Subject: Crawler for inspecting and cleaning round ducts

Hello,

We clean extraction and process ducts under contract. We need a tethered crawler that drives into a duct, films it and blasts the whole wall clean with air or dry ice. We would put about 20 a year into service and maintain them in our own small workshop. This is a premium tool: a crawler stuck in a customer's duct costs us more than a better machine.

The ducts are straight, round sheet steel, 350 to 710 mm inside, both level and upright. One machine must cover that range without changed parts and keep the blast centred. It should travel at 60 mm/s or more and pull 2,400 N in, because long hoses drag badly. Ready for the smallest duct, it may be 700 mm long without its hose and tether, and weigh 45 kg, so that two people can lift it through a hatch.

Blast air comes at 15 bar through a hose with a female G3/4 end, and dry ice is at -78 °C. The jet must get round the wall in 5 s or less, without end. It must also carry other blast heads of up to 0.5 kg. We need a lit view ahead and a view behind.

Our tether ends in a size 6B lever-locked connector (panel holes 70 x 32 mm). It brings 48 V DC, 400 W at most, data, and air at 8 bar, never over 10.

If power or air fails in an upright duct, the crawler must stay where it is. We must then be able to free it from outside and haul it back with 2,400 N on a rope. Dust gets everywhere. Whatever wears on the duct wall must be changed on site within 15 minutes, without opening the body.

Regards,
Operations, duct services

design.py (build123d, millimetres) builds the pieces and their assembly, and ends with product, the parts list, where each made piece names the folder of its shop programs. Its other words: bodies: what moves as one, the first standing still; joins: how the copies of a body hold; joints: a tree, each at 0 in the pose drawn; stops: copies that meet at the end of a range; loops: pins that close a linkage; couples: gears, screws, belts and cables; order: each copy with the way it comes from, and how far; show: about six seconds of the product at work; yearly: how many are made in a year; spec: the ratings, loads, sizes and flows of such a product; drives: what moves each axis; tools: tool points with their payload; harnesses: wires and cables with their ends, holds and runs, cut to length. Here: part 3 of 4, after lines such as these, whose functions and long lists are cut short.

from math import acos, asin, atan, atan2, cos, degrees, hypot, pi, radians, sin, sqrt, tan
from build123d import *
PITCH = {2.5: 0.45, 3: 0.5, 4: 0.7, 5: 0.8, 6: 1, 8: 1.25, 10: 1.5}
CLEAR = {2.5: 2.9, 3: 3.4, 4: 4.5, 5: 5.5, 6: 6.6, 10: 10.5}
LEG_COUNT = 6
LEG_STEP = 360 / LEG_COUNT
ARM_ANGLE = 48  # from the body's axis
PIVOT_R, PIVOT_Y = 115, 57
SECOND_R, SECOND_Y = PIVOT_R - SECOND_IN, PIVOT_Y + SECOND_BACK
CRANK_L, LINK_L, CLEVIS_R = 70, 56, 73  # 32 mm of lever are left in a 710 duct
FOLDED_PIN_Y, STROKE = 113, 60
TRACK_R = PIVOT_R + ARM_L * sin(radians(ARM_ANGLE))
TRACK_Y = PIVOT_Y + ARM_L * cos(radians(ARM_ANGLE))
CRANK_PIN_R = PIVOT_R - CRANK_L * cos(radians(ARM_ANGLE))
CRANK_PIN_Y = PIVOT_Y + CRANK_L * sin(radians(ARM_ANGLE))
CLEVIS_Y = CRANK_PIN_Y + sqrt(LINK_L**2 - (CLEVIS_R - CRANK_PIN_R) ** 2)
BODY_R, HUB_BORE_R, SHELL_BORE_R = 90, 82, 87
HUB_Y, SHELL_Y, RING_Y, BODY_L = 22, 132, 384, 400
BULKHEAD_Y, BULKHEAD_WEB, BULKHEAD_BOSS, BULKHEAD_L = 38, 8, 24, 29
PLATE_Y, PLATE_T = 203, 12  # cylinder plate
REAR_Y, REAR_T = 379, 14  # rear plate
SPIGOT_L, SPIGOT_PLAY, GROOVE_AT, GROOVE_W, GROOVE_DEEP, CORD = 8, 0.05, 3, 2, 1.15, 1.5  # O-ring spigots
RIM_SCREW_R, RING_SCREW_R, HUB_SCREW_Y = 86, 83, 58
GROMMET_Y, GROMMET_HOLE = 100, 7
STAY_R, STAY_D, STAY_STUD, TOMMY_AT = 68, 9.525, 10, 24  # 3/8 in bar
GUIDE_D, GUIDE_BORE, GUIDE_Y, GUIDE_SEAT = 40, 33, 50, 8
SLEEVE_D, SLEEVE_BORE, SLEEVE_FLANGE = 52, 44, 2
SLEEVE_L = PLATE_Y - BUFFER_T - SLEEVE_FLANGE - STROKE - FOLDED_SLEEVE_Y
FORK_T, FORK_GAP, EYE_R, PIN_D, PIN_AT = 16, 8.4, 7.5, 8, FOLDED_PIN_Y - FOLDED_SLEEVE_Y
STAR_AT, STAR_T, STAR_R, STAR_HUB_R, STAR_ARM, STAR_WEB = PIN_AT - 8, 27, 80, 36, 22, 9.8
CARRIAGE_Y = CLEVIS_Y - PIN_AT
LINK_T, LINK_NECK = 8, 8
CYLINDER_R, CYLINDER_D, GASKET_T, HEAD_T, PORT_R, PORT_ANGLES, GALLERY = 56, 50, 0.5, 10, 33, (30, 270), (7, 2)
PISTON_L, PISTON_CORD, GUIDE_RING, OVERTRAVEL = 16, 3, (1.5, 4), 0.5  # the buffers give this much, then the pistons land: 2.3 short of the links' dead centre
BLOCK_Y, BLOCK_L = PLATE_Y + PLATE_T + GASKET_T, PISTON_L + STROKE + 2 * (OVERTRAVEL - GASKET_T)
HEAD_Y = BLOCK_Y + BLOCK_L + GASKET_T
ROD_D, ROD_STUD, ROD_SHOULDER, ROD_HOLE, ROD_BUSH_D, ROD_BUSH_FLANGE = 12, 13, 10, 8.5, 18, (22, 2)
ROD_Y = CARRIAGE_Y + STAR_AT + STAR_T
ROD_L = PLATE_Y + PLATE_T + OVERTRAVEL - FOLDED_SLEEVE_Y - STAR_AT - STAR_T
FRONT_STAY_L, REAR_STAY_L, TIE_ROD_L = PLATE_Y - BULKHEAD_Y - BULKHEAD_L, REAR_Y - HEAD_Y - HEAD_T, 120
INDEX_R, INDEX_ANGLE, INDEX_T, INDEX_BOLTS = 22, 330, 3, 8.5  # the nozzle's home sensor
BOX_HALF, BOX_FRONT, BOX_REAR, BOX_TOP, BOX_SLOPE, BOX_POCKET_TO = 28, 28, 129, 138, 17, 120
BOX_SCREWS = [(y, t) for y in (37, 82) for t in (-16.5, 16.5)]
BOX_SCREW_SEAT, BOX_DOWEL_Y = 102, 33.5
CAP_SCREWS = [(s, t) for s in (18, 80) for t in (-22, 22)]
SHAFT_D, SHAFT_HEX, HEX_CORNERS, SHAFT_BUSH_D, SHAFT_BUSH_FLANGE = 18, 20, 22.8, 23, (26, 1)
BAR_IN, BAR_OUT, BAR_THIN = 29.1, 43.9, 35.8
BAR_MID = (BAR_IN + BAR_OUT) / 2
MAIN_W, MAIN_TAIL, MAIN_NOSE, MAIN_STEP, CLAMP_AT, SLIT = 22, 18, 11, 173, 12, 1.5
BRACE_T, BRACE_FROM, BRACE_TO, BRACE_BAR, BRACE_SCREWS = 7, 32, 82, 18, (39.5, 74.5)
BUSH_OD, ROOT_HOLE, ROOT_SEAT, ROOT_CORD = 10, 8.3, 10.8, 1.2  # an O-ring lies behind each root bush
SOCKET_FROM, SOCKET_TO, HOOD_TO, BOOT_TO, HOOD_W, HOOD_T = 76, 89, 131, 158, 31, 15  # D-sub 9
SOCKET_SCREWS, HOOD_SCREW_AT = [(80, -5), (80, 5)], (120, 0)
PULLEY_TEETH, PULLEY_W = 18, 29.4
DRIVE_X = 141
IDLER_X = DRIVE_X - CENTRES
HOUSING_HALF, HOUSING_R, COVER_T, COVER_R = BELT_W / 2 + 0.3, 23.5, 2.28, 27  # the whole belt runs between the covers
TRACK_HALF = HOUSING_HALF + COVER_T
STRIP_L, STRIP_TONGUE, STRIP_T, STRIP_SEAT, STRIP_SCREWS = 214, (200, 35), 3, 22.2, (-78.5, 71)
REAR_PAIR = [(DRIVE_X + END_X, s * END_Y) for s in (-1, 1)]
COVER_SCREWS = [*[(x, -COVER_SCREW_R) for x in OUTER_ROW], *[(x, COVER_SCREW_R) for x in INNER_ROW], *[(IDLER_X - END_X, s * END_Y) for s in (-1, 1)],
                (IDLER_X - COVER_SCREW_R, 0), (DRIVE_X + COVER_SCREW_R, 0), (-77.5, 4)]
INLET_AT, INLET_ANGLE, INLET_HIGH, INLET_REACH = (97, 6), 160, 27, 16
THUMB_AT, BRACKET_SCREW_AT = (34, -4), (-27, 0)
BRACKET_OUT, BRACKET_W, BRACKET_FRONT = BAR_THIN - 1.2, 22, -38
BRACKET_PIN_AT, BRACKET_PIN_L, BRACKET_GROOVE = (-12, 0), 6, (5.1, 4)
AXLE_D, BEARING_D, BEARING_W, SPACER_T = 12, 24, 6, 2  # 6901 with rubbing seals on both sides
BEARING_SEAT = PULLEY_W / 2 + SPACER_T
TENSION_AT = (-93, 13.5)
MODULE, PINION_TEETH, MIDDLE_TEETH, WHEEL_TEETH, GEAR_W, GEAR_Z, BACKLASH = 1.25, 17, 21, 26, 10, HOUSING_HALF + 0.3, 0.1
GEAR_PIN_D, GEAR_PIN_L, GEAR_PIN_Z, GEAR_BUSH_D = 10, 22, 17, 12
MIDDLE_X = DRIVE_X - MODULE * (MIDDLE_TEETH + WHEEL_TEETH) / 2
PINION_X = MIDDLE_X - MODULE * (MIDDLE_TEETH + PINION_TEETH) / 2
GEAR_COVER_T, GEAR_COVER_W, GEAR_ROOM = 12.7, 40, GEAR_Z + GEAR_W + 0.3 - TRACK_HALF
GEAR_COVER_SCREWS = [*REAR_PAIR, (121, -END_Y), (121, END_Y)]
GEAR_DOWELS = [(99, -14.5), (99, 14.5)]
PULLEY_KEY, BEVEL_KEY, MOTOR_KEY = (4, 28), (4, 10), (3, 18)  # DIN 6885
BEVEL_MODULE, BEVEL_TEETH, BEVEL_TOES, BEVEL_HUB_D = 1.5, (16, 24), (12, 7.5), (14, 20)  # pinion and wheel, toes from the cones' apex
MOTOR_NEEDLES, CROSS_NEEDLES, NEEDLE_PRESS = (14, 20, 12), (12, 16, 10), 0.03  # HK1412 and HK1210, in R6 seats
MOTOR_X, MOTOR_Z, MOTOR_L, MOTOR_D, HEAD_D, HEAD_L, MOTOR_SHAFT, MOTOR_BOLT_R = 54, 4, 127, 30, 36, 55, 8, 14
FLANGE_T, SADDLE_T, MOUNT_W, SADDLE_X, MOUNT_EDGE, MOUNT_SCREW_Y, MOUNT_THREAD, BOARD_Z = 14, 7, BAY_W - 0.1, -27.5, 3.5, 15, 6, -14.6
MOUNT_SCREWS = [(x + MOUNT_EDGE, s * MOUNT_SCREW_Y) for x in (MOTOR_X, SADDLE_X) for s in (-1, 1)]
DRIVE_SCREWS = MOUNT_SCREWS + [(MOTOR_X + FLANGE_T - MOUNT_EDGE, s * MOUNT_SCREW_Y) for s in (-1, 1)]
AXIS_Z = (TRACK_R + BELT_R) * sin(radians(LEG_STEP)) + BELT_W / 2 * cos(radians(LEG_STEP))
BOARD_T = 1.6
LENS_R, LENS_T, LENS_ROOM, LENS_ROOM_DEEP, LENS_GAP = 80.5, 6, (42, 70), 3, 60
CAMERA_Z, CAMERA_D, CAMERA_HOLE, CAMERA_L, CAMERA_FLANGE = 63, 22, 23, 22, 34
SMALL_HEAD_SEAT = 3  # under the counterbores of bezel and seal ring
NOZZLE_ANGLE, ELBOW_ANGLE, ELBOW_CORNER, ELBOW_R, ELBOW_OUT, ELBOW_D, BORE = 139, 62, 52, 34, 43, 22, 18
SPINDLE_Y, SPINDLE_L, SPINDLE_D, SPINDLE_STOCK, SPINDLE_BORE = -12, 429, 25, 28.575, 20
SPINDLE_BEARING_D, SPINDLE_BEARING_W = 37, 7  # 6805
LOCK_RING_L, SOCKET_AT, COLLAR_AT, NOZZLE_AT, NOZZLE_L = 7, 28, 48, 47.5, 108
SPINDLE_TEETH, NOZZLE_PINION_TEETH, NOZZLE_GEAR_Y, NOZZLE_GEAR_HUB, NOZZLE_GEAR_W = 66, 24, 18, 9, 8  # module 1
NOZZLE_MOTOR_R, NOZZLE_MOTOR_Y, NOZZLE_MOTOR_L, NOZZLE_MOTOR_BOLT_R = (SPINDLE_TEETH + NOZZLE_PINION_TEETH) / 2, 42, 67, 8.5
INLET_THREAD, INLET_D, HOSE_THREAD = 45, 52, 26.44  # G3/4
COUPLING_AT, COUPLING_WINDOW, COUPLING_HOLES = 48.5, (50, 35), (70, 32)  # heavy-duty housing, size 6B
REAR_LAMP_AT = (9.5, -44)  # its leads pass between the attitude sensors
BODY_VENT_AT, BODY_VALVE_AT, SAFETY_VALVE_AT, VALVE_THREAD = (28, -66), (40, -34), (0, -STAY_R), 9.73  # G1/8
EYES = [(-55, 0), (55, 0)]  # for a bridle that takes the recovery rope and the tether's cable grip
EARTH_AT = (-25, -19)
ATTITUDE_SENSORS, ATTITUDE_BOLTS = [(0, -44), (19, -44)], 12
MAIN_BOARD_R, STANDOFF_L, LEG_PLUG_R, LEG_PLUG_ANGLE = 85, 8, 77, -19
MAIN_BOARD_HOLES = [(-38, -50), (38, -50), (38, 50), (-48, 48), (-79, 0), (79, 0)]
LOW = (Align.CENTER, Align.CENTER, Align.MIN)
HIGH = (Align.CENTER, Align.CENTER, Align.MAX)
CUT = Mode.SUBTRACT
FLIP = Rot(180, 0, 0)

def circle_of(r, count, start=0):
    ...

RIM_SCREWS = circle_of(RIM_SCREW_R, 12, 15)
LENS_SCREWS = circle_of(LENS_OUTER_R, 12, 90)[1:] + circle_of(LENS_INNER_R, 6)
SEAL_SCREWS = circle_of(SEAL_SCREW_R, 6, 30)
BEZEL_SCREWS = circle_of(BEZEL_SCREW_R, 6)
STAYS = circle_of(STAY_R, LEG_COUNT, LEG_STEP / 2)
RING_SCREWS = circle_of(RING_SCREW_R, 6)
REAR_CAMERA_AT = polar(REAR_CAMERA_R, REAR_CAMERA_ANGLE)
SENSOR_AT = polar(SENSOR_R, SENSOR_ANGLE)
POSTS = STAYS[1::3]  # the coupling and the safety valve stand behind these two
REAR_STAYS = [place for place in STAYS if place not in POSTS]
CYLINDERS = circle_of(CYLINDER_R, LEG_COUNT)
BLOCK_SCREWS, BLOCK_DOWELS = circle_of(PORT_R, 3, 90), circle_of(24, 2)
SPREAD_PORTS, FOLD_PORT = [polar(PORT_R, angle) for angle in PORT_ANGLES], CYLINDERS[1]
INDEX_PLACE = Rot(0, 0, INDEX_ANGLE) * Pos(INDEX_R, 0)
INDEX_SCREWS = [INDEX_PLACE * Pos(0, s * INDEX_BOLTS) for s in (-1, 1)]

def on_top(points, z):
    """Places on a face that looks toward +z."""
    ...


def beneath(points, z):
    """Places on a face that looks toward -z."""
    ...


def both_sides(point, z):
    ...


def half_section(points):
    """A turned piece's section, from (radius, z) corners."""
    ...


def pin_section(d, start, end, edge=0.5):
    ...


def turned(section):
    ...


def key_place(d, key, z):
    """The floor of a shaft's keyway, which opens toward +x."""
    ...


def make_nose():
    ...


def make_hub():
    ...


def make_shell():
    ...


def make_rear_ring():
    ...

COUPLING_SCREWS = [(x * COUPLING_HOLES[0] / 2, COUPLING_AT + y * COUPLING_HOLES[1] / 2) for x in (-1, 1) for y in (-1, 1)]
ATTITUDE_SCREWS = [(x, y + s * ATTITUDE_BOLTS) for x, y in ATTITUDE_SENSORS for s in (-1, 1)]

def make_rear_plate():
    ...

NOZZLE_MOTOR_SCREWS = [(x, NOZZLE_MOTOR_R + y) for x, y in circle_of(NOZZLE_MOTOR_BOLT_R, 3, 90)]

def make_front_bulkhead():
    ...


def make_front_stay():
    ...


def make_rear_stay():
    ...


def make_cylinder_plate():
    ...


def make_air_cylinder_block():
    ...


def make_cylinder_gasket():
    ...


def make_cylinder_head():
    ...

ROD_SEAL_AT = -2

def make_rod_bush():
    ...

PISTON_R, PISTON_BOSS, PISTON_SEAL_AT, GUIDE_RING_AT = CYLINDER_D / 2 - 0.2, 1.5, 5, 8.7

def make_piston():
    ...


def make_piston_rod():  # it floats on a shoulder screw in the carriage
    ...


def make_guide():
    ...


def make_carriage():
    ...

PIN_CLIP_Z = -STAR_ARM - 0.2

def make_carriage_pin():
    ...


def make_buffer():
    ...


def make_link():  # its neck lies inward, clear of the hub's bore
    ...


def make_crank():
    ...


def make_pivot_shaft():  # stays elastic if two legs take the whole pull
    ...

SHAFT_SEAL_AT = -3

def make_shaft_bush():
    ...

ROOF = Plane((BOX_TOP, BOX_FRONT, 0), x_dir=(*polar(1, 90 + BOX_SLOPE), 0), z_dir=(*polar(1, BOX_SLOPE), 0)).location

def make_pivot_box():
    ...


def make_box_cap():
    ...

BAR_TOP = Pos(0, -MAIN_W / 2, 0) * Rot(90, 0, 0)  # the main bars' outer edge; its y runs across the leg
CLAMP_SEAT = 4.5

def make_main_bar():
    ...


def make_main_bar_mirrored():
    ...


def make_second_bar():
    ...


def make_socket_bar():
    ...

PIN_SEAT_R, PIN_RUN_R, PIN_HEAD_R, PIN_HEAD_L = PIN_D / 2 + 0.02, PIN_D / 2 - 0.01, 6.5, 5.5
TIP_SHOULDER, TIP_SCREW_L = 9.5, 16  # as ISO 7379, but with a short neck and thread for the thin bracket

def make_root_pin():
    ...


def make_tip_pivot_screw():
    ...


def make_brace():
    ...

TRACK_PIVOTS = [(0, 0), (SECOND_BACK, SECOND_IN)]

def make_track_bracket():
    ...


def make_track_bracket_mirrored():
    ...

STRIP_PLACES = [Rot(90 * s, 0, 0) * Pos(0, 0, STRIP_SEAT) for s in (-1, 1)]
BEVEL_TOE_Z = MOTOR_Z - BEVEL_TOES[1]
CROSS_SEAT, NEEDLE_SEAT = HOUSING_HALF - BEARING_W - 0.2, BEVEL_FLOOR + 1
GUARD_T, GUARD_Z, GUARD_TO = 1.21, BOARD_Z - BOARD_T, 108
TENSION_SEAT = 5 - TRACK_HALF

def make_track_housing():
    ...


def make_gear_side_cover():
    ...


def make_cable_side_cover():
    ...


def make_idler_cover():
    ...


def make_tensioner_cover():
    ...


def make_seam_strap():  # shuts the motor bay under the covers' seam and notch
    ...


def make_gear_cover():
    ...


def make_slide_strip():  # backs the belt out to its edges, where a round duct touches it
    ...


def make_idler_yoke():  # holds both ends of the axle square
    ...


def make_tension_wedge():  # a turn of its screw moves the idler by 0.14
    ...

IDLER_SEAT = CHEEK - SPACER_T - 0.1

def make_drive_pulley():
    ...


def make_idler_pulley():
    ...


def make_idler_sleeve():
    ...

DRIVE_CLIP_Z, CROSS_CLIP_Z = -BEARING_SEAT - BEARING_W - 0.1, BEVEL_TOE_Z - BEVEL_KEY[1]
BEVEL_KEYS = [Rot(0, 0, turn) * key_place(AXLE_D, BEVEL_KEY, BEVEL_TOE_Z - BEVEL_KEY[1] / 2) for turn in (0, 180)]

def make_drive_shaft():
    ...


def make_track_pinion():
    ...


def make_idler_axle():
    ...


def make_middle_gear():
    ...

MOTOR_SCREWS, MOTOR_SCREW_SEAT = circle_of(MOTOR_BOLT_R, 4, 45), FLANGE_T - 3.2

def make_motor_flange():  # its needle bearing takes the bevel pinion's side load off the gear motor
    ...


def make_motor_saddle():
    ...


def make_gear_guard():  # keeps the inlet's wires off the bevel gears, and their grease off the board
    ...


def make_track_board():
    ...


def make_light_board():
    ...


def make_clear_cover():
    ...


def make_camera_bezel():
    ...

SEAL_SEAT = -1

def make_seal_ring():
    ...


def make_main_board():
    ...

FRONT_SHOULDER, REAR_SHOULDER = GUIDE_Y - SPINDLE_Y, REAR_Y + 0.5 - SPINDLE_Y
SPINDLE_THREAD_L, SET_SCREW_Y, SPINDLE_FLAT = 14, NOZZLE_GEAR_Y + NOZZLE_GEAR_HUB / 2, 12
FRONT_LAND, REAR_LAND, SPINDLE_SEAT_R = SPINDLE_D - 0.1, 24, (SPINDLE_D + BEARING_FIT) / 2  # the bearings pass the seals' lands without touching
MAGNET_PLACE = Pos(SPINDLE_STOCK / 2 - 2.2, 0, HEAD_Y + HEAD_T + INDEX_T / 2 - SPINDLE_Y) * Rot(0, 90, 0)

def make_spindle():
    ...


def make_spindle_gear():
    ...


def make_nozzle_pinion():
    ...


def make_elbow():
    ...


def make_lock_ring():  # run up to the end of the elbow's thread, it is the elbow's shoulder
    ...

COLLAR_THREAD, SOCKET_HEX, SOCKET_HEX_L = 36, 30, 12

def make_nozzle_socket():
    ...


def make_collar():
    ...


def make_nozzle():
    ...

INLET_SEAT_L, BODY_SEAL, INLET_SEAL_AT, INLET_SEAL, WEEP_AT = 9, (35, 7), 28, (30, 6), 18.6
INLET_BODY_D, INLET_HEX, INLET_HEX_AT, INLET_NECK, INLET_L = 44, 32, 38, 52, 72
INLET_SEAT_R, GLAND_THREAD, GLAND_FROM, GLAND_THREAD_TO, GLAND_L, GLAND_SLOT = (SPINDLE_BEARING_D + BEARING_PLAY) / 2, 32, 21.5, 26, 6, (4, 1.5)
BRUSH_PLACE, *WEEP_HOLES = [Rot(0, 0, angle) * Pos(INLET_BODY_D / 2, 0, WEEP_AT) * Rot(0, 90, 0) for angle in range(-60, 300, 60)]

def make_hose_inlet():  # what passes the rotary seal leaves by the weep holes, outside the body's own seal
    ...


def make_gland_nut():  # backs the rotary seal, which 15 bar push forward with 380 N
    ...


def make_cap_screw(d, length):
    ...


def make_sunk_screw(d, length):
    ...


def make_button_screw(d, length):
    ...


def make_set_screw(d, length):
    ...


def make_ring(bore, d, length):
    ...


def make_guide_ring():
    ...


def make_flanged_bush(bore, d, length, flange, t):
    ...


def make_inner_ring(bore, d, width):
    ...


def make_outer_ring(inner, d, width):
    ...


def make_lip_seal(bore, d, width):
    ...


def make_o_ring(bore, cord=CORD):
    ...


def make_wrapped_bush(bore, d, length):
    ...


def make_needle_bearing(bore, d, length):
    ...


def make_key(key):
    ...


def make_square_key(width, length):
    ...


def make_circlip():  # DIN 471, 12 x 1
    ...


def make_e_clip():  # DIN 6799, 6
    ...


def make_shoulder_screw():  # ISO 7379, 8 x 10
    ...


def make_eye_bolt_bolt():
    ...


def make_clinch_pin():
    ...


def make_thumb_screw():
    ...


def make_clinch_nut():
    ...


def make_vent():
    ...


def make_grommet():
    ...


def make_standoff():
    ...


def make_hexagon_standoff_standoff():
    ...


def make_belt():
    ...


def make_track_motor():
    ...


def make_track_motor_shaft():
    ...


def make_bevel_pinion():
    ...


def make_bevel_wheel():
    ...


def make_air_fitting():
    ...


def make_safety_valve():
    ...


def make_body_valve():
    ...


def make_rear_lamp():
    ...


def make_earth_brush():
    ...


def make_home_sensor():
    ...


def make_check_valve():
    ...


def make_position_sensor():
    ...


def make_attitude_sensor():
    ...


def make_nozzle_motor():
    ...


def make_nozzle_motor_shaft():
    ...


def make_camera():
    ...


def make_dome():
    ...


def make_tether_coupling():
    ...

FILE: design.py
def make_leg_socket():
    with BuildPart() as socket:
        with Locations(((SOCKET_FROM + SOCKET_TO) / 2 - 1, 0)):
            Box(SOCKET_TO - SOCKET_FROM - 2, HOOD_W - 5, HOOD_T - 1, align=LOW)
        chamfer(socket.edges().filter_by(Axis.X), 1)
        with Locations((SOCKET_TO, 0, HOOD_T / 2 + 0.5)):
            Box(10, 17.2, 8.2, mode=CUT)
        with Locations(*on_top(SOCKET_SCREWS, HOOD_T)):
            CounterBoreHole(CLEAR[3] / 2, 3, HOOD_T - 4)
    return socket.part


def make_leg_plug():
    half = HOOD_W / 2
    with BuildPart() as plug:
        with BuildSketch(Plane.XY.offset(0.5)):
            Polygon((SOCKET_TO, -half), (SOCKET_TO + 22, -half), (HOOD_TO, -7), (HOOD_TO, 7), (SOCKET_TO + 22, half), (SOCKET_TO, half), align=None)
        extrude(amount=HOOD_T)
        chamfer(plug.edges().filter_by(Plane.XY), 1.2)
        with Locations((SOCKET_TO, 0, HOOD_T / 2 + 0.5)):
            Box(10, 17, 8)
        with Locations(HOOD_SCREW_AT):  # threaded insert
            Cylinder(4, 0.5, align=LOW)
            Hole(1.5, 7)
        with Locations(Pos(HOOD_TO, 0, HOOD_T / 2 + 0.5) * Rot(0, 90, 0)):  # ribbed bend relief
            Cylinder(3.4, BOOT_TO - HOOD_TO, align=LOW)
            for k in range(5):
                with Locations((0, 0, 5 * k + 1)):
                    Cylinder(5.6 - 0.35 * k, 3.4, align=LOW)
    return plug.part


def make_track_socket():
    with BuildPart() as socket:
        Cylinder(4, 4, align=HIGH)
        with BuildSketch():
            RegularPolygon(5.5, 6, major_radius=False)
        extrude(amount=3)
        Cylinder(4, 10, align=LOW)
    return socket.part


def make_track_plug():
    with BuildPart() as plug:
        revolve(half_section([(4, 4), (5.8, 4), (5.8, 13), (4.6, 13), (4.6, 16), (5.5, 16), (5.5, 19), (4.6, 19), (4.6, 21), (5.8, 21), (5.8, INLET_HIGH + 4.5), (4.8, INLET_HIGH + 5.5),
                              (0, INLET_HIGH + 5.5), (0, 10), (4, 10)]), Axis.Z)
        with Locations(Pos(0, 0, INLET_HIGH) * Rot(0, 90, 0)):
            Cylinder(3.8, INLET_REACH, align=LOW)
    return plug.part


# ---------------------------------------------------------------- places

def station(y):
    """On the body's axis, z toward the rear."""
    return Pos(0, y, AXIS_Z) * Rot(-90, 0, 0)


def facing(y):
    """On the body's axis, z toward the front and y up."""
    return station(y) * FLIP


def each(frames, *places):
    return [frame * place for frame in frames for place in places]


LEGS = [Pos(0, 0, AXIS_Z) * Rot(0, -LEG_STEP * k, 0) for k in range(LEG_COUNT)]
GAPS = each(LEGS, Rot(0, LEG_STEP / 2, 0))  # halfway to the next leg, on the cable's side
ARMS = each(LEGS, Pos(PIVOT_R, PIVOT_Y) * Rot(0, 0, 90 - ARM_ANGLE))
SECONDS = each(LEGS, Pos(SECOND_R, SECOND_Y) * Rot(0, 0, 90 - ARM_ANGLE))
LINKS = each(LEGS, Pos(CRANK_PIN_R, CRANK_PIN_Y) * Rot(0, 0, degrees(atan2(CLEVIS_Y - CRANK_PIN_Y, CLEVIS_R - CRANK_PIN_R))))
TRACKS = each(LEGS, Pos(TRACK_R, TRACK_Y) * Rot(0, 0, 90))
MOTORS = each(TRACKS, Pos(0, 0, MOTOR_Z) * Rot(0, 90, 0))  # z along the motor
HOODS = each(SECONDS, FLIP * Pos(0, 0, BAR_OUT))
INLETS = each(TRACKS, Pos(*INLET_AT, -TRACK_HALF) * Rot(0, 0, INLET_ANGLE) * FLIP)
HEAD = station(HEAD_Y + HEAD_T)
CHECK_VALVE = HEAD * Pos(*SPREAD_PORTS[0]) * Rot(0, 0, PORT_ANGLES[0])
AIR_FITTINGS = [HEAD * Pos(*FOLD_PORT), HEAD * Pos(*SPREAD_PORTS[1]), station(REAR_Y) * Pos(*SAFETY_VALVE_AT) * FLIP]
RODS = each([station(ROD_Y)], *on_top(CYLINDERS, 0))
ROD_BUSHES = each([station(PLATE_Y + PLATE_T - ROD_BUSH_FLANGE[1])], *on_top(CYLINDERS, 0))
LINK_PINS = each(LEGS, Pos(CLEVIS_R, CLEVIS_Y, STAR_ARM / 2))
EARTH = station(REAR_Y) * Pos(*EARTH_AT) * FLIP
FRONT = facing(-BOARD_T)
REAR = station(REAR_Y + REAR_T)
CAMERAS = [FRONT * Pos(0, CAMERA_Z), REAR * Pos(*REAR_CAMERA_AT)]
ATTITUDES = each([station(REAR_Y)], *beneath(ATTITUDE_SENSORS, 0))
ELBOW = facing(0) * Rot(0, 0, NOZZLE_ANGLE)
JET = ELBOW * Pos(0, 0, ELBOW_CORNER) * Rot(0, ELBOW_ANGLE, 0)
NOZZLE_MOTOR = station(NOZZLE_MOTOR_Y) * Pos(0, NOZZLE_MOTOR_R)
GEAR_TURN, PINION_TURN = Rot(0, 0, 90), Pos(0, NOZZLE_MOTOR_R) * Rot(0, 0, 90 + 180 / NOZZLE_PINION_TEETH)
DRIVE_BEARINGS = both_sides((DRIVE_X, 0), BEARING_SEAT)
IDLER_BEARINGS = both_sides((IDLER_X, 0), IDLER_SEAT - BEARING_W)
SPINDLE_BEARINGS = [station(GUIDE_Y - SPINDLE_BEARING_W), station(SPINDLE_Y + REAR_SHOULDER)]

if __name__ == "__main__":
    def copies(piece, places):
        return [place * piece for place in places]

    assembly = Compound(children=[
        station(0) * make_nose(),  # Nose-1
        station(HUB_Y) * make_hub(),  # Hub-1
        station(SHELL_Y) * make_shell(),  # Shell-1
        station(RING_Y) * make_rear_ring(),  # Rear ring-1
        station(REAR_Y) * make_rear_plate(),  # Rear plate-1
        station(BULKHEAD_Y) * make_front_bulkhead(),  # Front bulkhead-1
        station(PLATE_Y) * make_cylinder_plate(),  # Cylinder plate-1
        *copies(make_front_stay(), each([station(BULKHEAD_Y + BULKHEAD_L)], *on_top(STAYS, 0))),  # Front stay
        *copies(turned(pin_section(5, -TIE_ROD_L, 0, 0.6)), each([station(PLATE_Y - STAY_STUD + TIE_ROD_L)], *on_top(STAYS, 0))),  # Tie rod
        *copies(make_rear_stay(), each([HEAD], *on_top(REAR_STAYS, 0))),  # Rear stay
        *copies(make_hexagon_standoff_standoff(), each([HEAD], *on_top(POSTS, 0))),  # Tie post
        *copies(make_sunk_screw(5, 25), each([REAR], *on_top(REAR_STAYS, 0))),  # Stay screw
        *copies(make_sunk_screw(5, 14), each(GAPS, Pos(BODY_R - 0.2, HUB_SCREW_Y) * Rot(0, 90, 0))),  # Hub screw
        *copies(make_button_screw(3, 12), each([station(BODY_L)], *on_top(RING_SCREWS, 0))),  # Ring screw
        station(HUB_Y + GROOVE_AT + GROOVE_W / 2) * make_o_ring(161),  # Nose O-ring-1
        *copies(make_o_ring(171), [station(SHELL_Y + GROOVE_AT + GROOVE_W / 2), station(REAR_Y + 1.5 + GROOVE_W / 2)]),  # Shell O-ring
        *copies(make_grommet(), each(GAPS, Pos(BODY_R, GROMMET_Y) * Rot(0, 90, 0))),  # Grommet
        *copies(make_eye_bolt_bolt(), each([REAR], *on_top(EYES, 0))),  # Eye bolt
        REAR * Pos(*BODY_VENT_AT) * make_vent(),  # Vent-1
        REAR * Pos(*BODY_VALVE_AT) * make_body_valve(),  # Body relief valve-1
        REAR * Pos(*REAR_LAMP_AT) * make_rear_lamp(),  # Rear lamp-1
        EARTH * Pos(0, 0, 0.8) * make_cap_screw(4, 8),  # Earth screw-1

        station(GUIDE_Y) * make_guide(),  # Guide-1
        station(CARRIAGE_Y) * make_carriage(),  # Carriage-1
        *copies(make_flanged_bush(GUIDE_D, SLEEVE_BORE, 30, SLEEVE_D, SLEEVE_FLANGE), [facing(CARRIAGE_Y), station(CARRIAGE_Y + SLEEVE_L)]),  # Carriage bush
        *copies(make_buffer(), [station(BULKHEAD_Y + BULKHEAD_BOSS), facing(PLATE_Y)]),  # Buffer
        station(BLOCK_Y) * make_air_cylinder_block(),  # Air cylinder block-1
        station(HEAD_Y) * make_cylinder_head(),  # Cylinder head-1
        *copies(make_cylinder_gasket(), [station(BLOCK_Y - GASKET_T), station(HEAD_Y - GASKET_T)]),  # Cylinder gasket
        *copies(turned(pin_section(4, 0, 12, 0.4)), each([station(BLOCK_Y - 6)], *on_top(BLOCK_DOWELS, 0))),  # Block dowel
        *copies(make_sunk_screw(5, 25), [*each([station(PLATE_Y)], *beneath(BLOCK_SCREWS, 0)), *each([HEAD], *on_top(BLOCK_SCREWS, 0))]),  # Block screw
        *copies(make_rod_bush(), ROD_BUSHES),  # Rod bush
        *copies(make_o_ring(ROD_D), each(ROD_BUSHES, Pos(0, 0, ROD_SEAL_AT))),  # Rod O-ring
        *copies(make_piston_rod(), RODS),  # Piston rod
        *copies(make_shoulder_screw(), each(RODS, FLIP)),  # Rod screw
        *copies(make_piston(), each(RODS, Pos(0, 0, ROD_L))),  # Piston
        *copies(make_o_ring(44.5, PISTON_CORD), each(RODS, Pos(0, 0, ROD_L + PISTON_SEAL_AT))),  # Piston O-ring
        *copies(make_guide_ring(), each(RODS, Pos(0, 0, ROD_L + GUIDE_RING_AT))),  # Guide ring
        CHECK_VALVE * make_check_valve(),  # Check valve-1
        *copies(make_air_fitting(), AIR_FITTINGS),  # Air fitting
        REAR * Pos(*SAFETY_VALVE_AT) * make_safety_valve(),  # Safety valve-1
        station(PLATE_Y + PLATE_T) * Pos(*SENSOR_AT) * make_position_sensor(),  # Position sensor-1
        station(ROD_Y) * Pos(*SENSOR_AT) * turned(pin_section(4, -10, 110)),  # Position sensor rod-1
        *copies(make_carriage_pin(), LINK_PINS),  # Carriage pin
        *copies(make_e_clip(), each(LINK_PINS, Pos(0, 0, PIN_CLIP_Z - 0.75) * Rot(0, 0, 180))),  # Pin clip
        *copies(make_link(), LINKS),  # Link
        *copies(make_wrapped_bush(PIN_D, BUSH_OD, LINK_T), each(LINKS, *on_top([(0, 0), (LINK_L, 0)], -LINK_T / 2))),  # Link bush
        *copies(turned(pin_section(PIN_D, 0, FORK_T, 0.8)), each(LINKS, Pos(0, 0, -FORK_T / 2))),  # Link pin
        *copies(make_crank(), ARMS),  # Crank

        *copies(make_pivot_box(), LEGS),  # Pivot box
        *copies(make_cap_screw(6, 20), each(LEGS, *[Pos(BOX_SCREW_SEAT, y, t) * Rot(0, 90, 0) for y, t in BOX_SCREWS])),  # Box screw
        *copies(turned(pin_section(5, 0, 10)), each(LEGS, Pos(BODY_R - 5, BOX_DOWEL_Y) * Rot(0, 90, 0))),  # Box dowel
        *copies(make_box_cap(), LEGS),  # Box cap
        *copies(make_cap_screw(3, 10), each(each(LEGS, ROOF), *on_top(CAP_SCREWS, 4))),  # Box cap screw
        *copies(make_shaft_bush(), each(ARMS, *both_sides((0, 0), BOX_HALF))),  # Shaft bush
        *copies(make_o_ring(SHAFT_D), each(ARMS, *both_sides((0, 0), BOX_HALF + SHAFT_SEAL_AT))),  # Shaft O-ring
        *copies(make_pivot_shaft(), ARMS),  # Pivot shaft
        *copies(make_main_bar(), ARMS),  # Main bar
        *copies(make_main_bar_mirrored(), ARMS),  # Main bar mirrored
        *copies(make_cap_screw(5, 16), each(each(ARMS, BAR_TOP), *on_top([(-CLAMP_AT, BAR_MID), (-CLAMP_AT, -BAR_MID)], -CLAMP_SEAT))),  # Clamp screw
        *copies(make_brace(), each(ARMS, BAR_TOP)),  # Brace
        *copies(make_cap_screw(5, 16), each(each(ARMS, BAR_TOP), *on_top([(s, t) for s in BRACE_SCREWS for t in (BAR_MID, -BAR_MID)], BRACE_T - CLAMP_SEAT))),  # Brace screw
        *copies(make_second_bar(), SECONDS),  # Second bar
        *copies(make_socket_bar(), each(SECONDS, FLIP)),  # Socket bar
        *copies(make_flanged_bush(PIN_D + 0.04, BUSH_OD, 10, 15, 1), each(SECONDS, *both_sides((0, 0), BOX_HALF))),  # Root bush
        *copies(make_o_ring(PIN_D, ROOT_CORD), each(SECONDS, *both_sides((0, 0), BOX_HALF - ROOT_SEAT + 0.8))),  # Root O-ring
        *copies(make_root_pin(), each(SECONDS, Pos(0, 0, BAR_OUT))),  # Root pin
        *copies(make_set_screw(3, 5), each(SECONDS, Pos(-PIN_RUN_R - 5, 0, -BAR_MID) * Rot(0, -90, 0))),  # Root set screw
        *copies(make_flanged_bush(PIN_D + 0.04, BUSH_OD, 7.5, 15, 1), each(each(TRACKS, *[p for at in TRACK_PIVOTS for p in both_sides(at, BAR_THIN)]), FLIP)),  # Tip bush
        *copies(make_tip_pivot_screw(), each(TRACKS, *[p for at in TRACK_PIVOTS for p in both_sides(at, BRACKET_OUT + TIP_SHOULDER)])),  # Tip pivot screw
        *copies(make_leg_socket(), HOODS),  # Leg socket

        *copies(make_cap_screw(3, 10), each(HOODS, *on_top(SOCKET_SCREWS, 4))),  # Leg socket screw
        *copies(make_leg_plug(), HOODS),  # Leg plug
        *copies(make_sunk_screw(3, 20), each(HOODS, *beneath([HOOD_SCREW_AT], BAR_IN - BAR_OUT))),  # Plug screw

        *copies(make_track_bracket(), TRACKS),  # Track bracket
        *copies(make_track_bracket_mirrored(), TRACKS),  # Track bracket mirrored
        *copies(make_thumb_screw(), each(TRACKS, *both_sides(THUMB_AT, BRACKET_OUT))),  # Thumb screw
        *copies(make_sunk_screw(5, 12), each(TRACKS, *both_sides(BRACKET_SCREW_AT, BRACKET_OUT))),  # Bracket screw
        *copies(make_clinch_pin(), each(TRACKS, *both_sides(BRACKET_PIN_AT, HOUSING_HALF))),  # Bracket dowel
        *copies(make_track_housing(), TRACKS),  # Track housing
        *copies(make_gear_side_cover(), each(TRACKS, Pos(0, 0, HOUSING_HALF))),  # Gear side cover
        *copies(make_cable_side_cover(), each(TRACKS, Pos(0, 0, -HOUSING_HALF))),  # Cable side cover
        *copies(make_idler_cover(), each(TRACKS, Pos(0, 0, HOUSING_HALF))),  # Idler cover
        *copies(make_tensioner_cover(), each(TRACKS, Pos(0, 0, -HOUSING_HALF))),  # Tensioner cover
        *copies(make_seam_strap(), each(TRACKS, Pos(0, 0, -HOUSING_HALF))),  # Seam strap
        *copies(make_sunk_screw(2.5, 8), each(TRACKS, *on_top(COVER_SCREWS, TRACK_HALF))),  # Gear side screw
        *copies(make_sunk_screw(2.5, 8), each(TRACKS, *beneath(COVER_SCREWS + REAR_PAIR, -TRACK_HALF))),  # Cable side screw
        *copies(make_clinch_nut(), each(each(TRACKS, *[p for at in (THUMB_AT, BRACKET_SCREW_AT) for p in both_sides(at, HOUSING_HALF)]), FLIP)),  # Clinch nut
        *copies(make_track_socket(), INLETS),  # Track socket
        *copies(make_track_plug(), INLETS),  # Track plug
        *copies(make_slide_strip(), each(TRACKS, *STRIP_PLACES)),  # Slide strip
        *copies(make_sunk_screw(2.5, 8), each(each(TRACKS, *STRIP_PLACES), *[Pos(x, 0, STRIP_T - 0.4) for x in STRIP_SCREWS])),  # Strip screw
        *copies(make_belt(), TRACKS),  # Belt
        *copies(make_drive_pulley(), each(TRACKS, Pos(DRIVE_X, 0))),  # Drive pulley
        *copies(make_drive_shaft(), each(TRACKS, Pos(DRIVE_X, 0))),  # Drive shaft
        *copies(make_key(PULLEY_KEY), each(TRACKS, Pos(DRIVE_X, 0) * key_place(AXLE_D, PULLEY_KEY, 0))),  # Pulley key
        *copies(make_square_key(*BEVEL_KEY), each(each(TRACKS, Pos(PINION_X, 0)), *BEVEL_KEYS)),  # Gear key
        *copies(make_circlip(), each(TRACKS, Pos(DRIVE_X, 0, DRIVE_CLIP_Z - 1.05), Pos(PINION_X, 0, CROSS_CLIP_Z - 1.05) * Rot(0, 0, 90))),  # Circlip
        *copies(make_inner_ring(AXLE_D, 15.8, BEARING_W), each(TRACKS, *DRIVE_BEARINGS, *IDLER_BEARINGS, Pos(PINION_X, 0, CROSS_SEAT))),  # Pulley bearing inner ring
        *copies(make_outer_ring(15.8, BEARING_D, BEARING_W), each(TRACKS, *DRIVE_BEARINGS, *IDLER_BEARINGS, Pos(PINION_X, 0, CROSS_SEAT))),  # Pulley bearing outer ring
        *copies(make_ring(AXLE_D + 0.1, 18, SPACER_T), each(TRACKS, *both_sides((DRIVE_X, 0), PULLEY_W / 2), *both_sides((IDLER_X, 0), IDLER_SEAT), Pos(PINION_X, 0, BEVEL_TOE_Z))),  # Spacer ring
        *copies(make_idler_pulley(), each(TRACKS, Pos(IDLER_X, 0))),  # Idler pulley
        *copies(make_idler_sleeve(), each(TRACKS, Pos(IDLER_X, 0, BEARING_W - IDLER_SEAT))),  # Idler sleeve
        *copies(make_idler_axle(), each(TRACKS, Pos(IDLER_X, 0))),  # Idler axle
        *copies(make_idler_yoke(), TRACKS),  # Idler yoke
        *copies(make_tension_wedge(), TRACKS),  # Tension wedge
        *copies(make_cap_screw(5, 35), each(TRACKS, *beneath([TENSION_AT], TENSION_SEAT))),  # Tension screw
        *copies(make_middle_gear(), each(TRACKS, Pos(MIDDLE_X, 0, GEAR_Z) * Rot(0, 0, 180))),  # Middle gear
        *copies(make_wrapped_bush(GEAR_PIN_D, GEAR_BUSH_D, GEAR_W), each(TRACKS, Pos(MIDDLE_X, 0, GEAR_Z))),  # Gear bush
        *copies(turned(pin_section(GEAR_PIN_D, 0, GEAR_PIN_L)), each(TRACKS, Pos(MIDDLE_X, 0, GEAR_PIN_Z))),  # Gear pin
        *copies(make_track_pinion(), each(TRACKS, Pos(PINION_X, 0) * Rot(0, 0, 180))),  # Track pinion
        *copies(turned(pin_section(4, 0, 12, 0.4)), each(TRACKS, *on_top(GEAR_DOWELS, HOUSING_HALF - 5))),  # Gear cover dowel
        *copies(make_gear_cover(), each(TRACKS, Pos(0, 0, TRACK_HALF))),  # Gear cover
        *copies(make_cap_screw(2.5, 18), each(TRACKS, *on_top(GEAR_COVER_SCREWS, TRACK_HALF + GEAR_COVER_T - 2.8))),  # Gear cover screw
        *copies(make_needle_bearing(*CROSS_NEEDLES), each(TRACKS, Pos(PINION_X, 0, NEEDLE_SEAT))),  # Pinion needle bearing
        *copies(make_bevel_wheel(), each(TRACKS, Pos(PINION_X, 0, MOTOR_Z) * FLIP)),  # Bevel wheel
        *copies(make_bevel_pinion(), each(MOTORS, Pos(0, 0, PINION_X) * FLIP)),  # Bevel pinion
        *copies(make_needle_bearing(*MOTOR_NEEDLES), each(MOTORS, Pos(0, 0, MOTOR_X + FLANGE_T) * FLIP)),  # Motor needle bearing
        *copies(make_sunk_screw(3, 8), each(TRACKS, *on_top(DRIVE_SCREWS, HOUSING_HALF))),  # Drive screw
        *copies(make_track_motor(), each(MOTORS, Pos(0, 0, MOTOR_X))),  # Track motor
        *copies(make_track_motor_shaft(), each(MOTORS, Pos(0, 0, MOTOR_X))),  # Track motor shaft
        *copies(make_motor_flange(), each(MOTORS, Pos(0, 0, MOTOR_X))),  # Motor flange
        *copies(make_cap_screw(3, 16), each(MOTORS, *on_top(MOTOR_SCREWS, MOTOR_X + MOTOR_SCREW_SEAT))),  # Motor screw
        *copies(make_motor_saddle(), each(MOTORS, Pos(0, 0, SADDLE_X))),  # Motor saddle
        *copies(make_track_board(), each(TRACKS, Pos(0, 0, BOARD_Z) * FLIP)),  # Track board
        *copies(make_gear_guard(), each(TRACKS, Pos(0, 0, GUARD_Z) * FLIP)),  # Gear guard
        *copies(make_button_screw(3, 8), each(TRACKS, *beneath(MOUNT_SCREWS[:2], GUARD_Z - GUARD_T))),  # Guard screw
        *copies(make_button_screw(3, 6), each(TRACKS, *beneath(MOUNT_SCREWS[2:], GUARD_Z))),  # Track board screw

        facing(0) * make_light_board(),  # Light board-1
        *copies(make_button_screw(3, 30), each([FRONT], *on_top(RIM_SCREWS, 0))),  # Rim screw
        FRONT * make_clear_cover(),  # Clear cover-1
        *copies(make_button_screw(3, 12), each([FRONT], *on_top(LENS_SCREWS, LENS_T))),  # Clear cover screw
        FRONT * make_seal_ring(),  # Seal ring-1
        *copies(make_cap_screw(2.5, 10), each([FRONT], *on_top(SEAL_SCREWS, SMALL_HEAD_SEAT))),  # Seal ring screw
        FRONT * Pos(0, 0, SEAL_SEAT) * make_lip_seal(SPINDLE_D, 35, 7),  # Front seal-1
        *copies(make_camera(), CAMERAS),  # Camera
        *copies(make_dome(), CAMERAS),  # Camera dome
        *copies(make_camera_bezel(), CAMERAS),  # Camera bezel
        *copies(make_cap_screw(2.5, 10), each(CAMERAS, *on_top(BEZEL_SCREWS, SMALL_HEAD_SEAT))),  # Bezel screw

        station(SPINDLE_Y) * GEAR_TURN * make_spindle(),  # Spindle-1
        *copies(make_inner_ring(SPINDLE_D, 28.8, SPINDLE_BEARING_W), SPINDLE_BEARINGS),  # Spindle bearing inner ring
        *copies(make_outer_ring(28.8, SPINDLE_BEARING_D, SPINDLE_BEARING_W), SPINDLE_BEARINGS),  # Spindle bearing outer ring
        station(NOZZLE_GEAR_Y) * GEAR_TURN * make_spindle_gear(),  # Spindle gear-1
        station(NOZZLE_GEAR_Y) * PINION_TURN * make_nozzle_pinion(),  # Nozzle pinion-1
        *copies(make_set_screw(4, 6), each(each([station(SET_SCREW_Y)], GEAR_TURN * Pos(SPINDLE_FLAT + 6, 0), PINION_TURN * Pos(2.5 + 6, 0)), Rot(0, 90, 0))),  # Set screw
        NOZZLE_MOTOR * make_nozzle_motor(),  # Nozzle motor-1
        station(NOZZLE_MOTOR_Y) * PINION_TURN * make_nozzle_motor_shaft(),  # Nozzle motor shaft-1
        *copies(make_cap_screw(2.5, 10), each([station(BULKHEAD_Y)], *beneath(NOZZLE_MOTOR_SCREWS, 0))),  # Nozzle motor screw
        ELBOW * make_elbow(),  # Elbow-1
        facing(SPINDLE_Y) * make_lock_ring(),  # Lock ring-1
        JET * Pos(0, 0, SOCKET_AT) * make_nozzle_socket(),  # Nozzle socket-1
        JET * Pos(0, 0, COLLAR_AT) * Rot(0, 0, 60) * make_collar(),  # Collar-1
        JET * Pos(0, 0, NOZZLE_AT) * Rot(0, 0, 40) * make_nozzle(),  # Nozzle-1
        JET * Pos(0, 0, NOZZLE_AT + 6 + GROOVE_W / 2) * make_o_ring(24),  # Nozzle O-ring-1
        station(REAR_Y) * make_hose_inlet(),  # Hose inlet-1
        facing(REAR_Y + INLET_SEAL_AT + INLET_SEAL[1]) * make_lip_seal(REAR_LAND, *INLET_SEAL),  # Rotary seal-1
        facing(REAR_Y + INLET_SEAT_L + BODY_SEAL[1]) * make_lip_seal(REAR_LAND, *BODY_SEAL),  # Body seal-1
        station(REAR_Y) * BRUSH_PLACE * make_earth_brush(),  # Earth brush-1
        station(SPINDLE_Y) * GEAR_TURN * MAGNET_PLACE * turned(pin_section(4, 0, 2, 0.2)),  # Home magnet-1
        HEAD * INDEX_PLACE * make_home_sensor(),  # Home sensor-1
        *copies(make_button_screw(3, 8), each([HEAD * Pos(0, 0, INDEX_T)], *INDEX_SCREWS)),  # Home sensor screw
        facing(REAR_Y + INLET_SEAL_AT) * make_gland_nut(),  # Gland nut-1

        REAR * Pos(0, COUPLING_AT) * make_tether_coupling(),  # Tether coupling-1
        *copies(make_cap_screw(4, 12), each([REAR], *on_top(COUPLING_SCREWS, 4))),  # Tether coupling screw
        facing(REAR_Y - STANDOFF_L) * make_main_board(),  # Main board-1
        *copies(make_standoff(), each([facing(REAR_Y)], *on_top(MAIN_BOARD_HOLES, 0))),  # Standoff
        *copies(make_button_screw(3, 6), each([facing(REAR_Y - STANDOFF_L)], *on_top(MAIN_BOARD_HOLES, BOARD_T))),  # Main board screw
        ATTITUDES[0] * make_attitude_sensor(),  # Gyroscope-1
        ATTITUDES[1] * make_attitude_sensor(),  # Inclinometer-1
        *copies(make_cap_screw(3, 10), each([station(REAR_Y)], *beneath(ATTITUDE_SCREWS, -5))),  # Sensor screw
    ])


# ---------------------------------------------------------------- product

ALUMINIUM, STRONG_ALUMINIUM, SHEET_ALUMINIUM = "aluminium 6061-T6", "aluminium 7075-T6", "aluminium 5052-H32"
STAINLESS, TUBE_STEEL, ALLOY_STEEL, GEAR_STEEL = "stainless steel 303", "stainless steel 304", "alloy steel 42CrMo4", "case-hardening steel 16MnCr5"
# 42CrMo4 is bought quenched and tempered.
DARK = "#3f3d42 anodised aluminium"
MADE = [
    (ALUMINIUM, "aluminium", ["Nose", "Hub", "Shell", "Rear ring", "Rear plate", "Front bulkhead", "Cylinder plate", "Air cylinder block", "Cylinder head", "Piston", "Guide", "Pivot box", "Brace",
                              "Track housing", "Motor flange", "Motor saddle", "Drive pulley", "Idler pulley", "Camera bezel", "Seal ring", "Nozzle", "Spindle gear"]),
    (STRONG_ALUMINIUM, "aluminium", ["Front stay", "Rear stay", "Carriage", "Main bar", "Main bar mirrored", "Second bar", "Socket bar", "Track bracket", "Track bracket mirrored",
                                     "Idler yoke", "Tension wedge"]),
    (ALUMINIUM, DARK, ["Gear cover"]),
    (ALUMINIUM, "#19191b anodised aluminium", ["Nozzle socket", "Collar"]),
    (SHEET_ALUMINIUM, DARK, ["Gear side cover", "Cable side cover", "Idler cover", "Tensioner cover"]),
    (SHEET_ALUMINIUM, "aluminium", ["Seam strap", "Gear guard"]),
    (ALLOY_STEEL, "nickel", ["Crank", "Link", "Pivot shaft"]),
    (ALLOY_STEEL, "blackened steel", ["Root pin", "Tip pivot screw", "Carriage pin"]),
    (GEAR_STEEL, "steel", ["Track pinion", "Middle gear", "Drive shaft"]),
    (STAINLESS, "stainless steel", ["Idler axle", "Idler sleeve", "Lock ring", "Hose inlet", "Piston rod"]),
    (TUBE_STEEL, "stainless steel", ["Spindle", "Elbow"]),
    ("brass C360", "brass", ["Nozzle pinion", "Gland nut"]),
    ("phosphor bronze", "bronze", ["Rod bush"]),
    ("acetal (POM)", "light grey plastic", ["Shaft bush"]),
    ("PA12", "black plastic", ["Box cap"]),
    ("PTFE", "white plastic", ["Slide strip"]),
    ("PC", "clear", ["Clear cover"]),
    ("rubber NBR", "black rubber", ["Buffer", "Cylinder gasket"]),
    ("FR4", "#14753f plastic", ["Light board", "Main board", "Track board"]),
]
STANDARD = {
    "ISO10642 M5x25": ["Stay screw", "Block screw"], "ISO10642 M5x14": ["Hub screw"], "ISO10642 M5x12": ["Bracket screw"], "ISO10642 M3x20": ["Plug screw"], "ISO10642 M3x8": ["Drive screw"],
    "ISO10642 M2.5x8": ["Gear side screw", "Cable side screw", "Strip screw"],
    "ISO7380 M3x30": ["Rim screw"], "ISO7380 M3x12": ["Ring screw", "Clear cover screw"], "ISO7380 M3x8": ["Guard screw", "Home sensor screw"],
    "ISO7380 M3x6": ["Track board screw", "Main board screw"],
    "ISO4762 M6x20": ["Box screw"], "ISO4762 M5x35": ["Tension screw"], "ISO4762 M5x16": ["Clamp screw", "Brace screw"], "ISO4762 M4x12": ["Tether coupling screw"], "ISO4762 M4x8": ["Earth screw"],
    "ISO4762 M3x16": ["Motor screw"], "ISO4762 M3x10": ["Box cap screw", "Leg socket screw", "Sensor screw"],
    "ISO4762 M2.5x18": ["Gear cover screw"], "ISO4762 M2.5x10": ["Seal ring screw", "Bezel screw", "Nozzle motor screw"],
    "ISO4026 M4x6": ["Set screw"], "ISO4026 M3x5": ["Root set screw"], "CLINCH M5": ["Clinch nut"], "ROD M5x120": ["Tie rod"], "DIN6799 6": ["Pin clip"], "MAGNET 4x2": ["Home magnet"],
    "ISO2338 8x16": ["Link pin"], "ISO2338 5x10": ["Box dowel"], "ISO2338 4x12": ["Block dowel", "Gear cover dowel"],
    "BEARING 6901": ["Pulley bearing inner ring", "Pulley bearing outer ring"],
}


def thread(male, d, start, end, pitch=None):
    """Between two points, or two heights on the piece's axis."""
    start, end = [list(p) if isinstance(p, tuple) else [0, 0, p] for p in (start, end)]
    return {"male": male, "d": d, "pitch": pitch or PITCH[d], "from": start, "to": end}


def tapped_holes(d, points, start, end):
    return [thread(False, d, (x, y, start), (x, y, end)) for x, y in points]


def bought(name, material, finish, grams, *threads):
    return {"bought": name, "material": material, "finish": finish, "grams": grams, **({"threads": list(threads)} if threads else {})}


TRACK_MOTOR = "brushless gear motor, 30 mm motor 48 V 60 W, 36 mm planetary head 159:1, 7.1 N m (9 peak), Hall encoder, spring brake 0.1 N m"
SPINDLE_BEARING = "sealed stainless ball bearing 6805, 25 x 37 x 7, clearance C3, PFPE grease for -80 C"
NOZZLE_DRIVE = "planetary gear motor 22 mm, 12 V, 60 rpm, 0.6 N m, encoder"
POTENTIOMETER = "linear potentiometer 9.5 mm, 60 mm stroke, 5 kohm"
CAMERA = "dome camera 1080p, 12 V 1.5 W"
BUSH = ("filled PA6 with solid lubricant", "dark grey plastic")
PIECES = {
    **{name: {"folder": name.lower().replace(" ", "_"), "material": material, "finish": finish} for material, finish, names in MADE for name in names},
    **{name: {"bought": size, "finish": "stainless steel"} for size, names in STANDARD.items() for name in names},
    "Nose O-ring": {"bought": "ORING 161x1.5"},
    "Shell O-ring": {"bought": "ORING 171x1.5"},
    "Nozzle O-ring": {"bought": "ORING 24x1.5", "material": "silicone"},  # for dry ice
    "Piston O-ring": {"bought": "ORING 44.5x3"},
    "Rod O-ring": {"bought": "ORING 12x1.5"},
    "Shaft O-ring": {"bought": "ORING 18x1.5"},
    "Root O-ring": {"bought": "ORING 8x1.2"},
    "Guide ring": {**bought("slit piston guide ring 50 x 47 x 4", "PTFE", "grey plastic", 2), "flexible": True},
    "Front seal": bought("spring-loaded PTFE shaft seal 25 x 35 x 7, to -90 C", "PTFE", "#3a2219 plastic", 7),
    "Body seal": bought("spring-loaded PTFE shaft seal 24 x 35 x 7, to -90 C", "PTFE", "#3a2219 plastic", 7),
    "Rotary seal": bought("spring-loaded PTFE rotary seal 24 x 30 x 6, 20 bar", "PTFE", "white plastic", 3),
    "Spindle bearing inner ring": bought(SPINDLE_BEARING, "hardened stainless steel", "stainless steel", 8),
    "Spindle bearing outer ring": bought(SPINDLE_BEARING, "hardened stainless steel", "stainless steel", 14),
    "Earth brush": bought("spring-loaded earthing contact M5 x 12, silver graphite tip", "brass", "brass", 1.5, thread(True, 5, 4, -7.5)),
    "Eye bolt": bought("eye bolt DIN580 M10, 230 kg, stainless A2", "stainless steel", "stainless steel", 93, thread(True, 10, 0, -17)),
    "Tie post": bought("hexagon standoff M5 x 30, female-female, 8 across flats, brass", "brass", "brass", 11, thread(False, 5, 0, 12), thread(False, 5, 30, 18)),
    "Rod screw": bought("shoulder screw 8 x 10, M6, ISO 7379, 12.9", "alloy steel 12.9", "blackened steel", 11, thread(True, 6, -2.6, -11)),
    "Bracket dowel": bought("self-clinching flush-head pin 5 x 6", "stainless steel", "stainless steel", 1),
    "Grommet": bought("cable grommet 7 x 3.2 for an 8 mm wall", "rubber EPDM", "light grey rubber", 0.4),
    "Carriage bush": bought("flanged plain bush 40 x 44 x 30, flange 52, plastic", *BUSH, 13),
    "Root bush": bought("flanged plain bush 8 x 10 x 10, flange 15, plastic", *BUSH, 0.5),
    "Tip bush": bought("flanged plain bush 8 x 10 x 7.5, flange 15, plastic", *BUSH, 0.5),
    "Link bush": bought("wrapped composite bush 8 x 10 x 8", "steel, bronze and PTFE", "bronze", 1.6),
    "Gear bush": bought("wrapped composite bush 10 x 12 x 10", "steel, bronze and PTFE", "bronze", 2.5),
    "Gear pin": bought("hardened dowel pin 10 m6 x 22, DIN 6325", "hardened steel", "steel", 13.5),
    "Pulley key": bought("parallel key A 4 x 4 x 28", "stainless steel", "stainless steel", 3.4),
    "Gear key": bought("square-ended parallel key DIN6885 B 4 x 4 x 10, steel C45", "steel C45", "steel", 1.3),
    "Circlip": {**bought("external circlip 12 x 1", "spring steel", "blackened steel", 0.6), "flexible": True},
    "Spacer ring": bought("spacer washer 12 x 18 x 2", "stainless steel", "stainless steel", 2.2),
    "Thumb screw": bought("knurled thumb screw M5 x 12, high, head 24", "stainless steel", "stainless steel", 20, thread(True, 5, 0, -12)),
    "Vent": bought("membrane breather vent M5", "stainless steel", "stainless steel", 0.8, thread(True, 5, 0, -4)),
    "Standoff": bought("hexagon standoff M3 x 8, male and female", "brass", "nickel", 1.5, thread(True, 3, 0, -5), thread(False, 3, STANDOFF_L, STANDOFF_L - 6)),
    "Belt": {**bought("double-sided timing belt T10, 50 wide, endless, 740 long, steel cords, fabric-faced inside", "polyurethane rubber", "#a8a283 rubber", 190), "flexible": True},
    "Check valve": bought("pilot-operated check valve M5, 4 mm push-in, 10 bar", "brass", "nickel", 30, thread(True, 5, 0, -4)),
    "Air fitting": bought("push-in pneumatic fitting M5, 4 mm tube, straight, 10 bar", "brass", "nickel", 7.7, thread(True, 5, 0, -4)),
    "Safety valve": bought("safety relief valve G1/8, 10 bar, with pull ring", "brass", "brass", 25, thread(True, VALVE_THREAD, 0, -6, 0.907)),
    "Body relief valve": bought("enclosure overpressure valve M12 x 1.5, opens at 0.1 bar", "aluminium", "black paint", 8, thread(True, 12, 0, -10, 1.5)),
    "Home sensor": bought("flange-mount Hall switch 25.5 x 11 x 3, 3.3 V, with leads", "epoxy", "black plastic", 2),
    "Position sensor": bought(POTENTIOMETER, "aluminium", "black paint", 20, thread(True, 8, 0, -8)),
    "Position sensor rod": bought(POTENTIOMETER, "stainless steel", "stainless steel", 12, thread(True, 4, 0, -10)),
    "Track motor": bought(TRACK_MOTOR, "steel", "black paint", 520, *tapped_holes(3, MOTOR_SCREWS, 0, -6.5)),
    "Track motor shaft": bought(TRACK_MOTOR, "steel", "steel", 17),
    "Bevel pinion": bought("straight bevel gear, module 1.5, 16 teeth, case-hardened, bore 8 with keyway, hub ground to 14 h6", "hardened steel", "steel", 25),
    "Bevel wheel": bought("straight bevel gear, module 1.5, 24 teeth, case-hardened, bore 12 with two keyways", "hardened steel", "steel", 37),
    "Motor needle bearing": bought("drawn cup needle bearing HK1412, 14 x 20 x 12", "bearing steel 100Cr6", "steel", 10.5),
    "Pinion needle bearing": bought("drawn cup needle bearing HK1210, 12 x 16 x 10", "bearing steel 100Cr6", "steel", 4.6),
    "Nozzle motor": bought(NOZZLE_DRIVE, "steel", "steel", 115, *tapped_holes(2.5, circle_of(NOZZLE_MOTOR_BOLT_R, 3, 90), 0, 7.5)),
    "Nozzle motor shaft": bought(NOZZLE_DRIVE, "steel", "steel", 7),
    "Camera": bought(CAMERA, "aluminium", "black paint", 28),
    "Camera dome": bought(CAMERA, "glass", "clear", 5),
    "Rear lamp": bought("sealed LED lamp M8 x 1, 12 V 1 W, 100 lm, 90 degree beam, with leads", "aluminium", "black paint", 4, thread(True, 8, 0, -8, 1)),
    "Gyroscope": bought("potted three-axis gyroscope, 3.3 V, I2C", "epoxy", "black plastic", 6),
    "Inclinometer": bought("potted two-axis inclinometer, 3.3 V, I2C", "epoxy", "blue plastic", 6),
    "Tether coupling": bought("heavy-duty bulkhead connector size 6B with lever: 48 V 16 A, earth, six signal contacts, three air contacts", "aluminium", "grey paint", 170),
    "Leg socket": bought("moulded D-sub 9 socket, 5 A, IP67", "PVC", "#c9c7c0 plastic", 9),
    "Leg plug": bought("moulded D-sub 9 plug, 5 A, IP67, brass M3 insert in its hood", "PVC", "#c9c7c0 plastic", 24, *tapped_holes(3, [HOOD_SCREW_AT], 0, 7)),
    "Track socket": bought("M8 panel socket, 4 pins, 4 A, with leads", "brass", "nickel", 6, thread(True, 8, 0, -4, 1), thread(True, 8, 4, 10, 1)),
    "Track plug": bought("M8 angled metal plug, 4 pins, 4 A", "brass", "nickel", 16, thread(False, 8, 4, 10, 1)),
}
ELBOW_END = [tuple((Pos(0, 0, ELBOW_CORNER) * Rot(0, ELBOW_ANGLE, 0) * Pos(0, 0, s)).position) for s in (ELBOW_OUT, SOCKET_AT - 1)]
for name, threads in {
    "Front bulkhead": tapped_holes(5, STAYS, BULKHEAD_L, BULKHEAD_L - STAY_STUD - 2),
    "Front stay": [thread(True, 5, -2, -STAY_STUD), thread(False, 5, FRONT_STAY_L, FRONT_STAY_L - STAY_STUD - 3)],
    "Piston rod": [thread(True, 8, ROD_L + 2.5, ROD_L + ROD_STUD), thread(False, 6, 0, 13)],
    "Piston": [thread(False, 8, 0, PISTON_L)],
    "Rear plate": [thread(False, INLET_THREAD, 0, REAR_T, 1.5)],
    "Hose inlet": [thread(True, INLET_THREAD, 0, REAR_T - 3.15, 1.5), thread(True, HOSE_THREAD, INLET_NECK + 4, INLET_L, 1.814),
                   thread(False, GLAND_THREAD, GLAND_FROM, GLAND_THREAD_TO, 1)],
    "Gland nut": [thread(True, GLAND_THREAD, 0, GLAND_L, 1)],
    "Tip pivot screw": [thread(True, 6, -TIP_SHOULDER - 1, -TIP_SCREW_L)],
    "Spindle": [thread(False, ELBOW_D, 0, SPINDLE_THREAD_L, 1)],
    "Lock ring": [thread(False, ELBOW_D, 0, LOCK_RING_L, 1)],
    "Elbow": [thread(True, ELBOW_D, 0, LOCK_RING_L - SPINDLE_Y + 1, 1), thread(True, ELBOW_D, *ELBOW_END, 1)],
    "Nozzle socket": [thread(False, ELBOW_D, 0, 15, 1), thread(True, COLLAR_THREAD, 22.65, 38, 1.5)],
    "Collar": [thread(False, COLLAR_THREAD, 0, 18, 1.5)],
}.items():
    PIECES[name]["threads"] = threads


def at(frame, x=0, y=0, z=0):
    return [round(v, 3) for v in (frame * Pos(x, y, z)).position]


def way(frame, x=0, y=0, z=0):
    return [round(v, 6) for v in (frame * Pos(x, y, z)).position - frame.position]


def all_of(piece, count):
    return [f"{piece}-{n + 1}" for n in range(count)]


def put(names, source=None, travel=0):
    step = {"put": [names] if isinstance(names, str) else names}
    return {**step, "from": source, "travel": travel} if source else step


def group(name, steps, source, travel):
    return [{"group": name, "steps": steps}, put("@" + name, source, travel)]


def linkage_at(clevis_y):
    """The arm's and the link's angle when the clevis pins stand at this station."""
    dr, dy = PIVOT_R - CLEVIS_R, clevis_y - PIVOT_Y
    arm = atan2(dy, dr) - acos((CRANK_L**2 + dr**2 + dy**2 - LINK_L**2) / (2 * CRANK_L * sqrt(dr**2 + dy**2)))
    return degrees(arm), degrees(atan2(dy - CRANK_L * sin(arm), CRANK_L * cos(arm) - dr))


AHEAD, BEHIND = [0, -1, 0], [0, 1, 0]
TRAVEL = [FOLDED_PIN_Y - CLEVIS_Y, FOLDED_PIN_Y + STROKE - CLEVIS_Y]
SWING = [linkage_at(CLEVIS_Y + t)[0] - ARM_ANGLE for t in TRAVEL]
LINK_SWING = [sum(linkage_at(CLEVIS_Y + t)) - sum(linkage_at(CLEVIS_Y)) for t in TRAVEL]
PULL_PER_BAR = 0.95 * LEG_COUNT * pi / 4 * (CYLINDER_D**2 - ROD_D**2) / 10  # the seals take a twentieth
TRACK_PULL, TRACK_SPEED, MOTOR_TORQUE, BEVEL_RATIO = 400, 70, 7.1, BEVEL_TEETH[1] / BEVEL_TEETH[0]
TRACK_TORQUE = 0.93 * MOTOR_TORQUE * BEVEL_RATIO * WHEEL_TEETH / PINION_TEETH  # 530 N in the belt: the pull, and the drag on its strip

bodies = {"frame": ["Hub-1"],
          "carriage": ["Carriage-1", "Position sensor rod-1", *all_of("Carriage bush", 2),
                       *[name for piece in ("Piston rod", "Rod screw", "Piston", "Piston O-ring", "Guide ring", "Carriage pin", "Pin clip") for name in all_of(piece, LEG_COUNT)]],
          "nozzle": ["Spindle-1", "Spindle gear-1", "Set screw-1", "Home magnet-1", "Elbow-1", "Lock ring-1", "Nozzle socket-1", "Collar-1", "Nozzle-1", "Nozzle O-ring-1",
                     *all_of("Spindle bearing inner ring", 2)],
          "nozzle pinion": ["Nozzle motor shaft-1", "Nozzle pinion-1", "Set screw-2"]}
joints = [{"name": "spread", "type": "slide", "on": "frame", "moves": "carriage", "at": at(station(CARRIAGE_Y + SLEEVE_L / 2)), "axis": BEHIND, "range": TRAVEL},
          {"name": "nozzle", "type": "hinge", "on": "frame", "moves": "nozzle", "at": at(station(GUIDE_Y)), "axis": BEHIND},
          {"name": "nozzle pinion", "type": "hinge", "on": "frame", "moves": "nozzle pinion", "at": at(NOZZLE_MOTOR), "axis": BEHIND}]
couples = [{"follows": "nozzle pinion", "drive": "nozzle", "ratio": -SPINDLE_TEETH / NOZZLE_PINION_TEETH, "between": ["Nozzle pinion-1", "Spindle gear-1"]}]
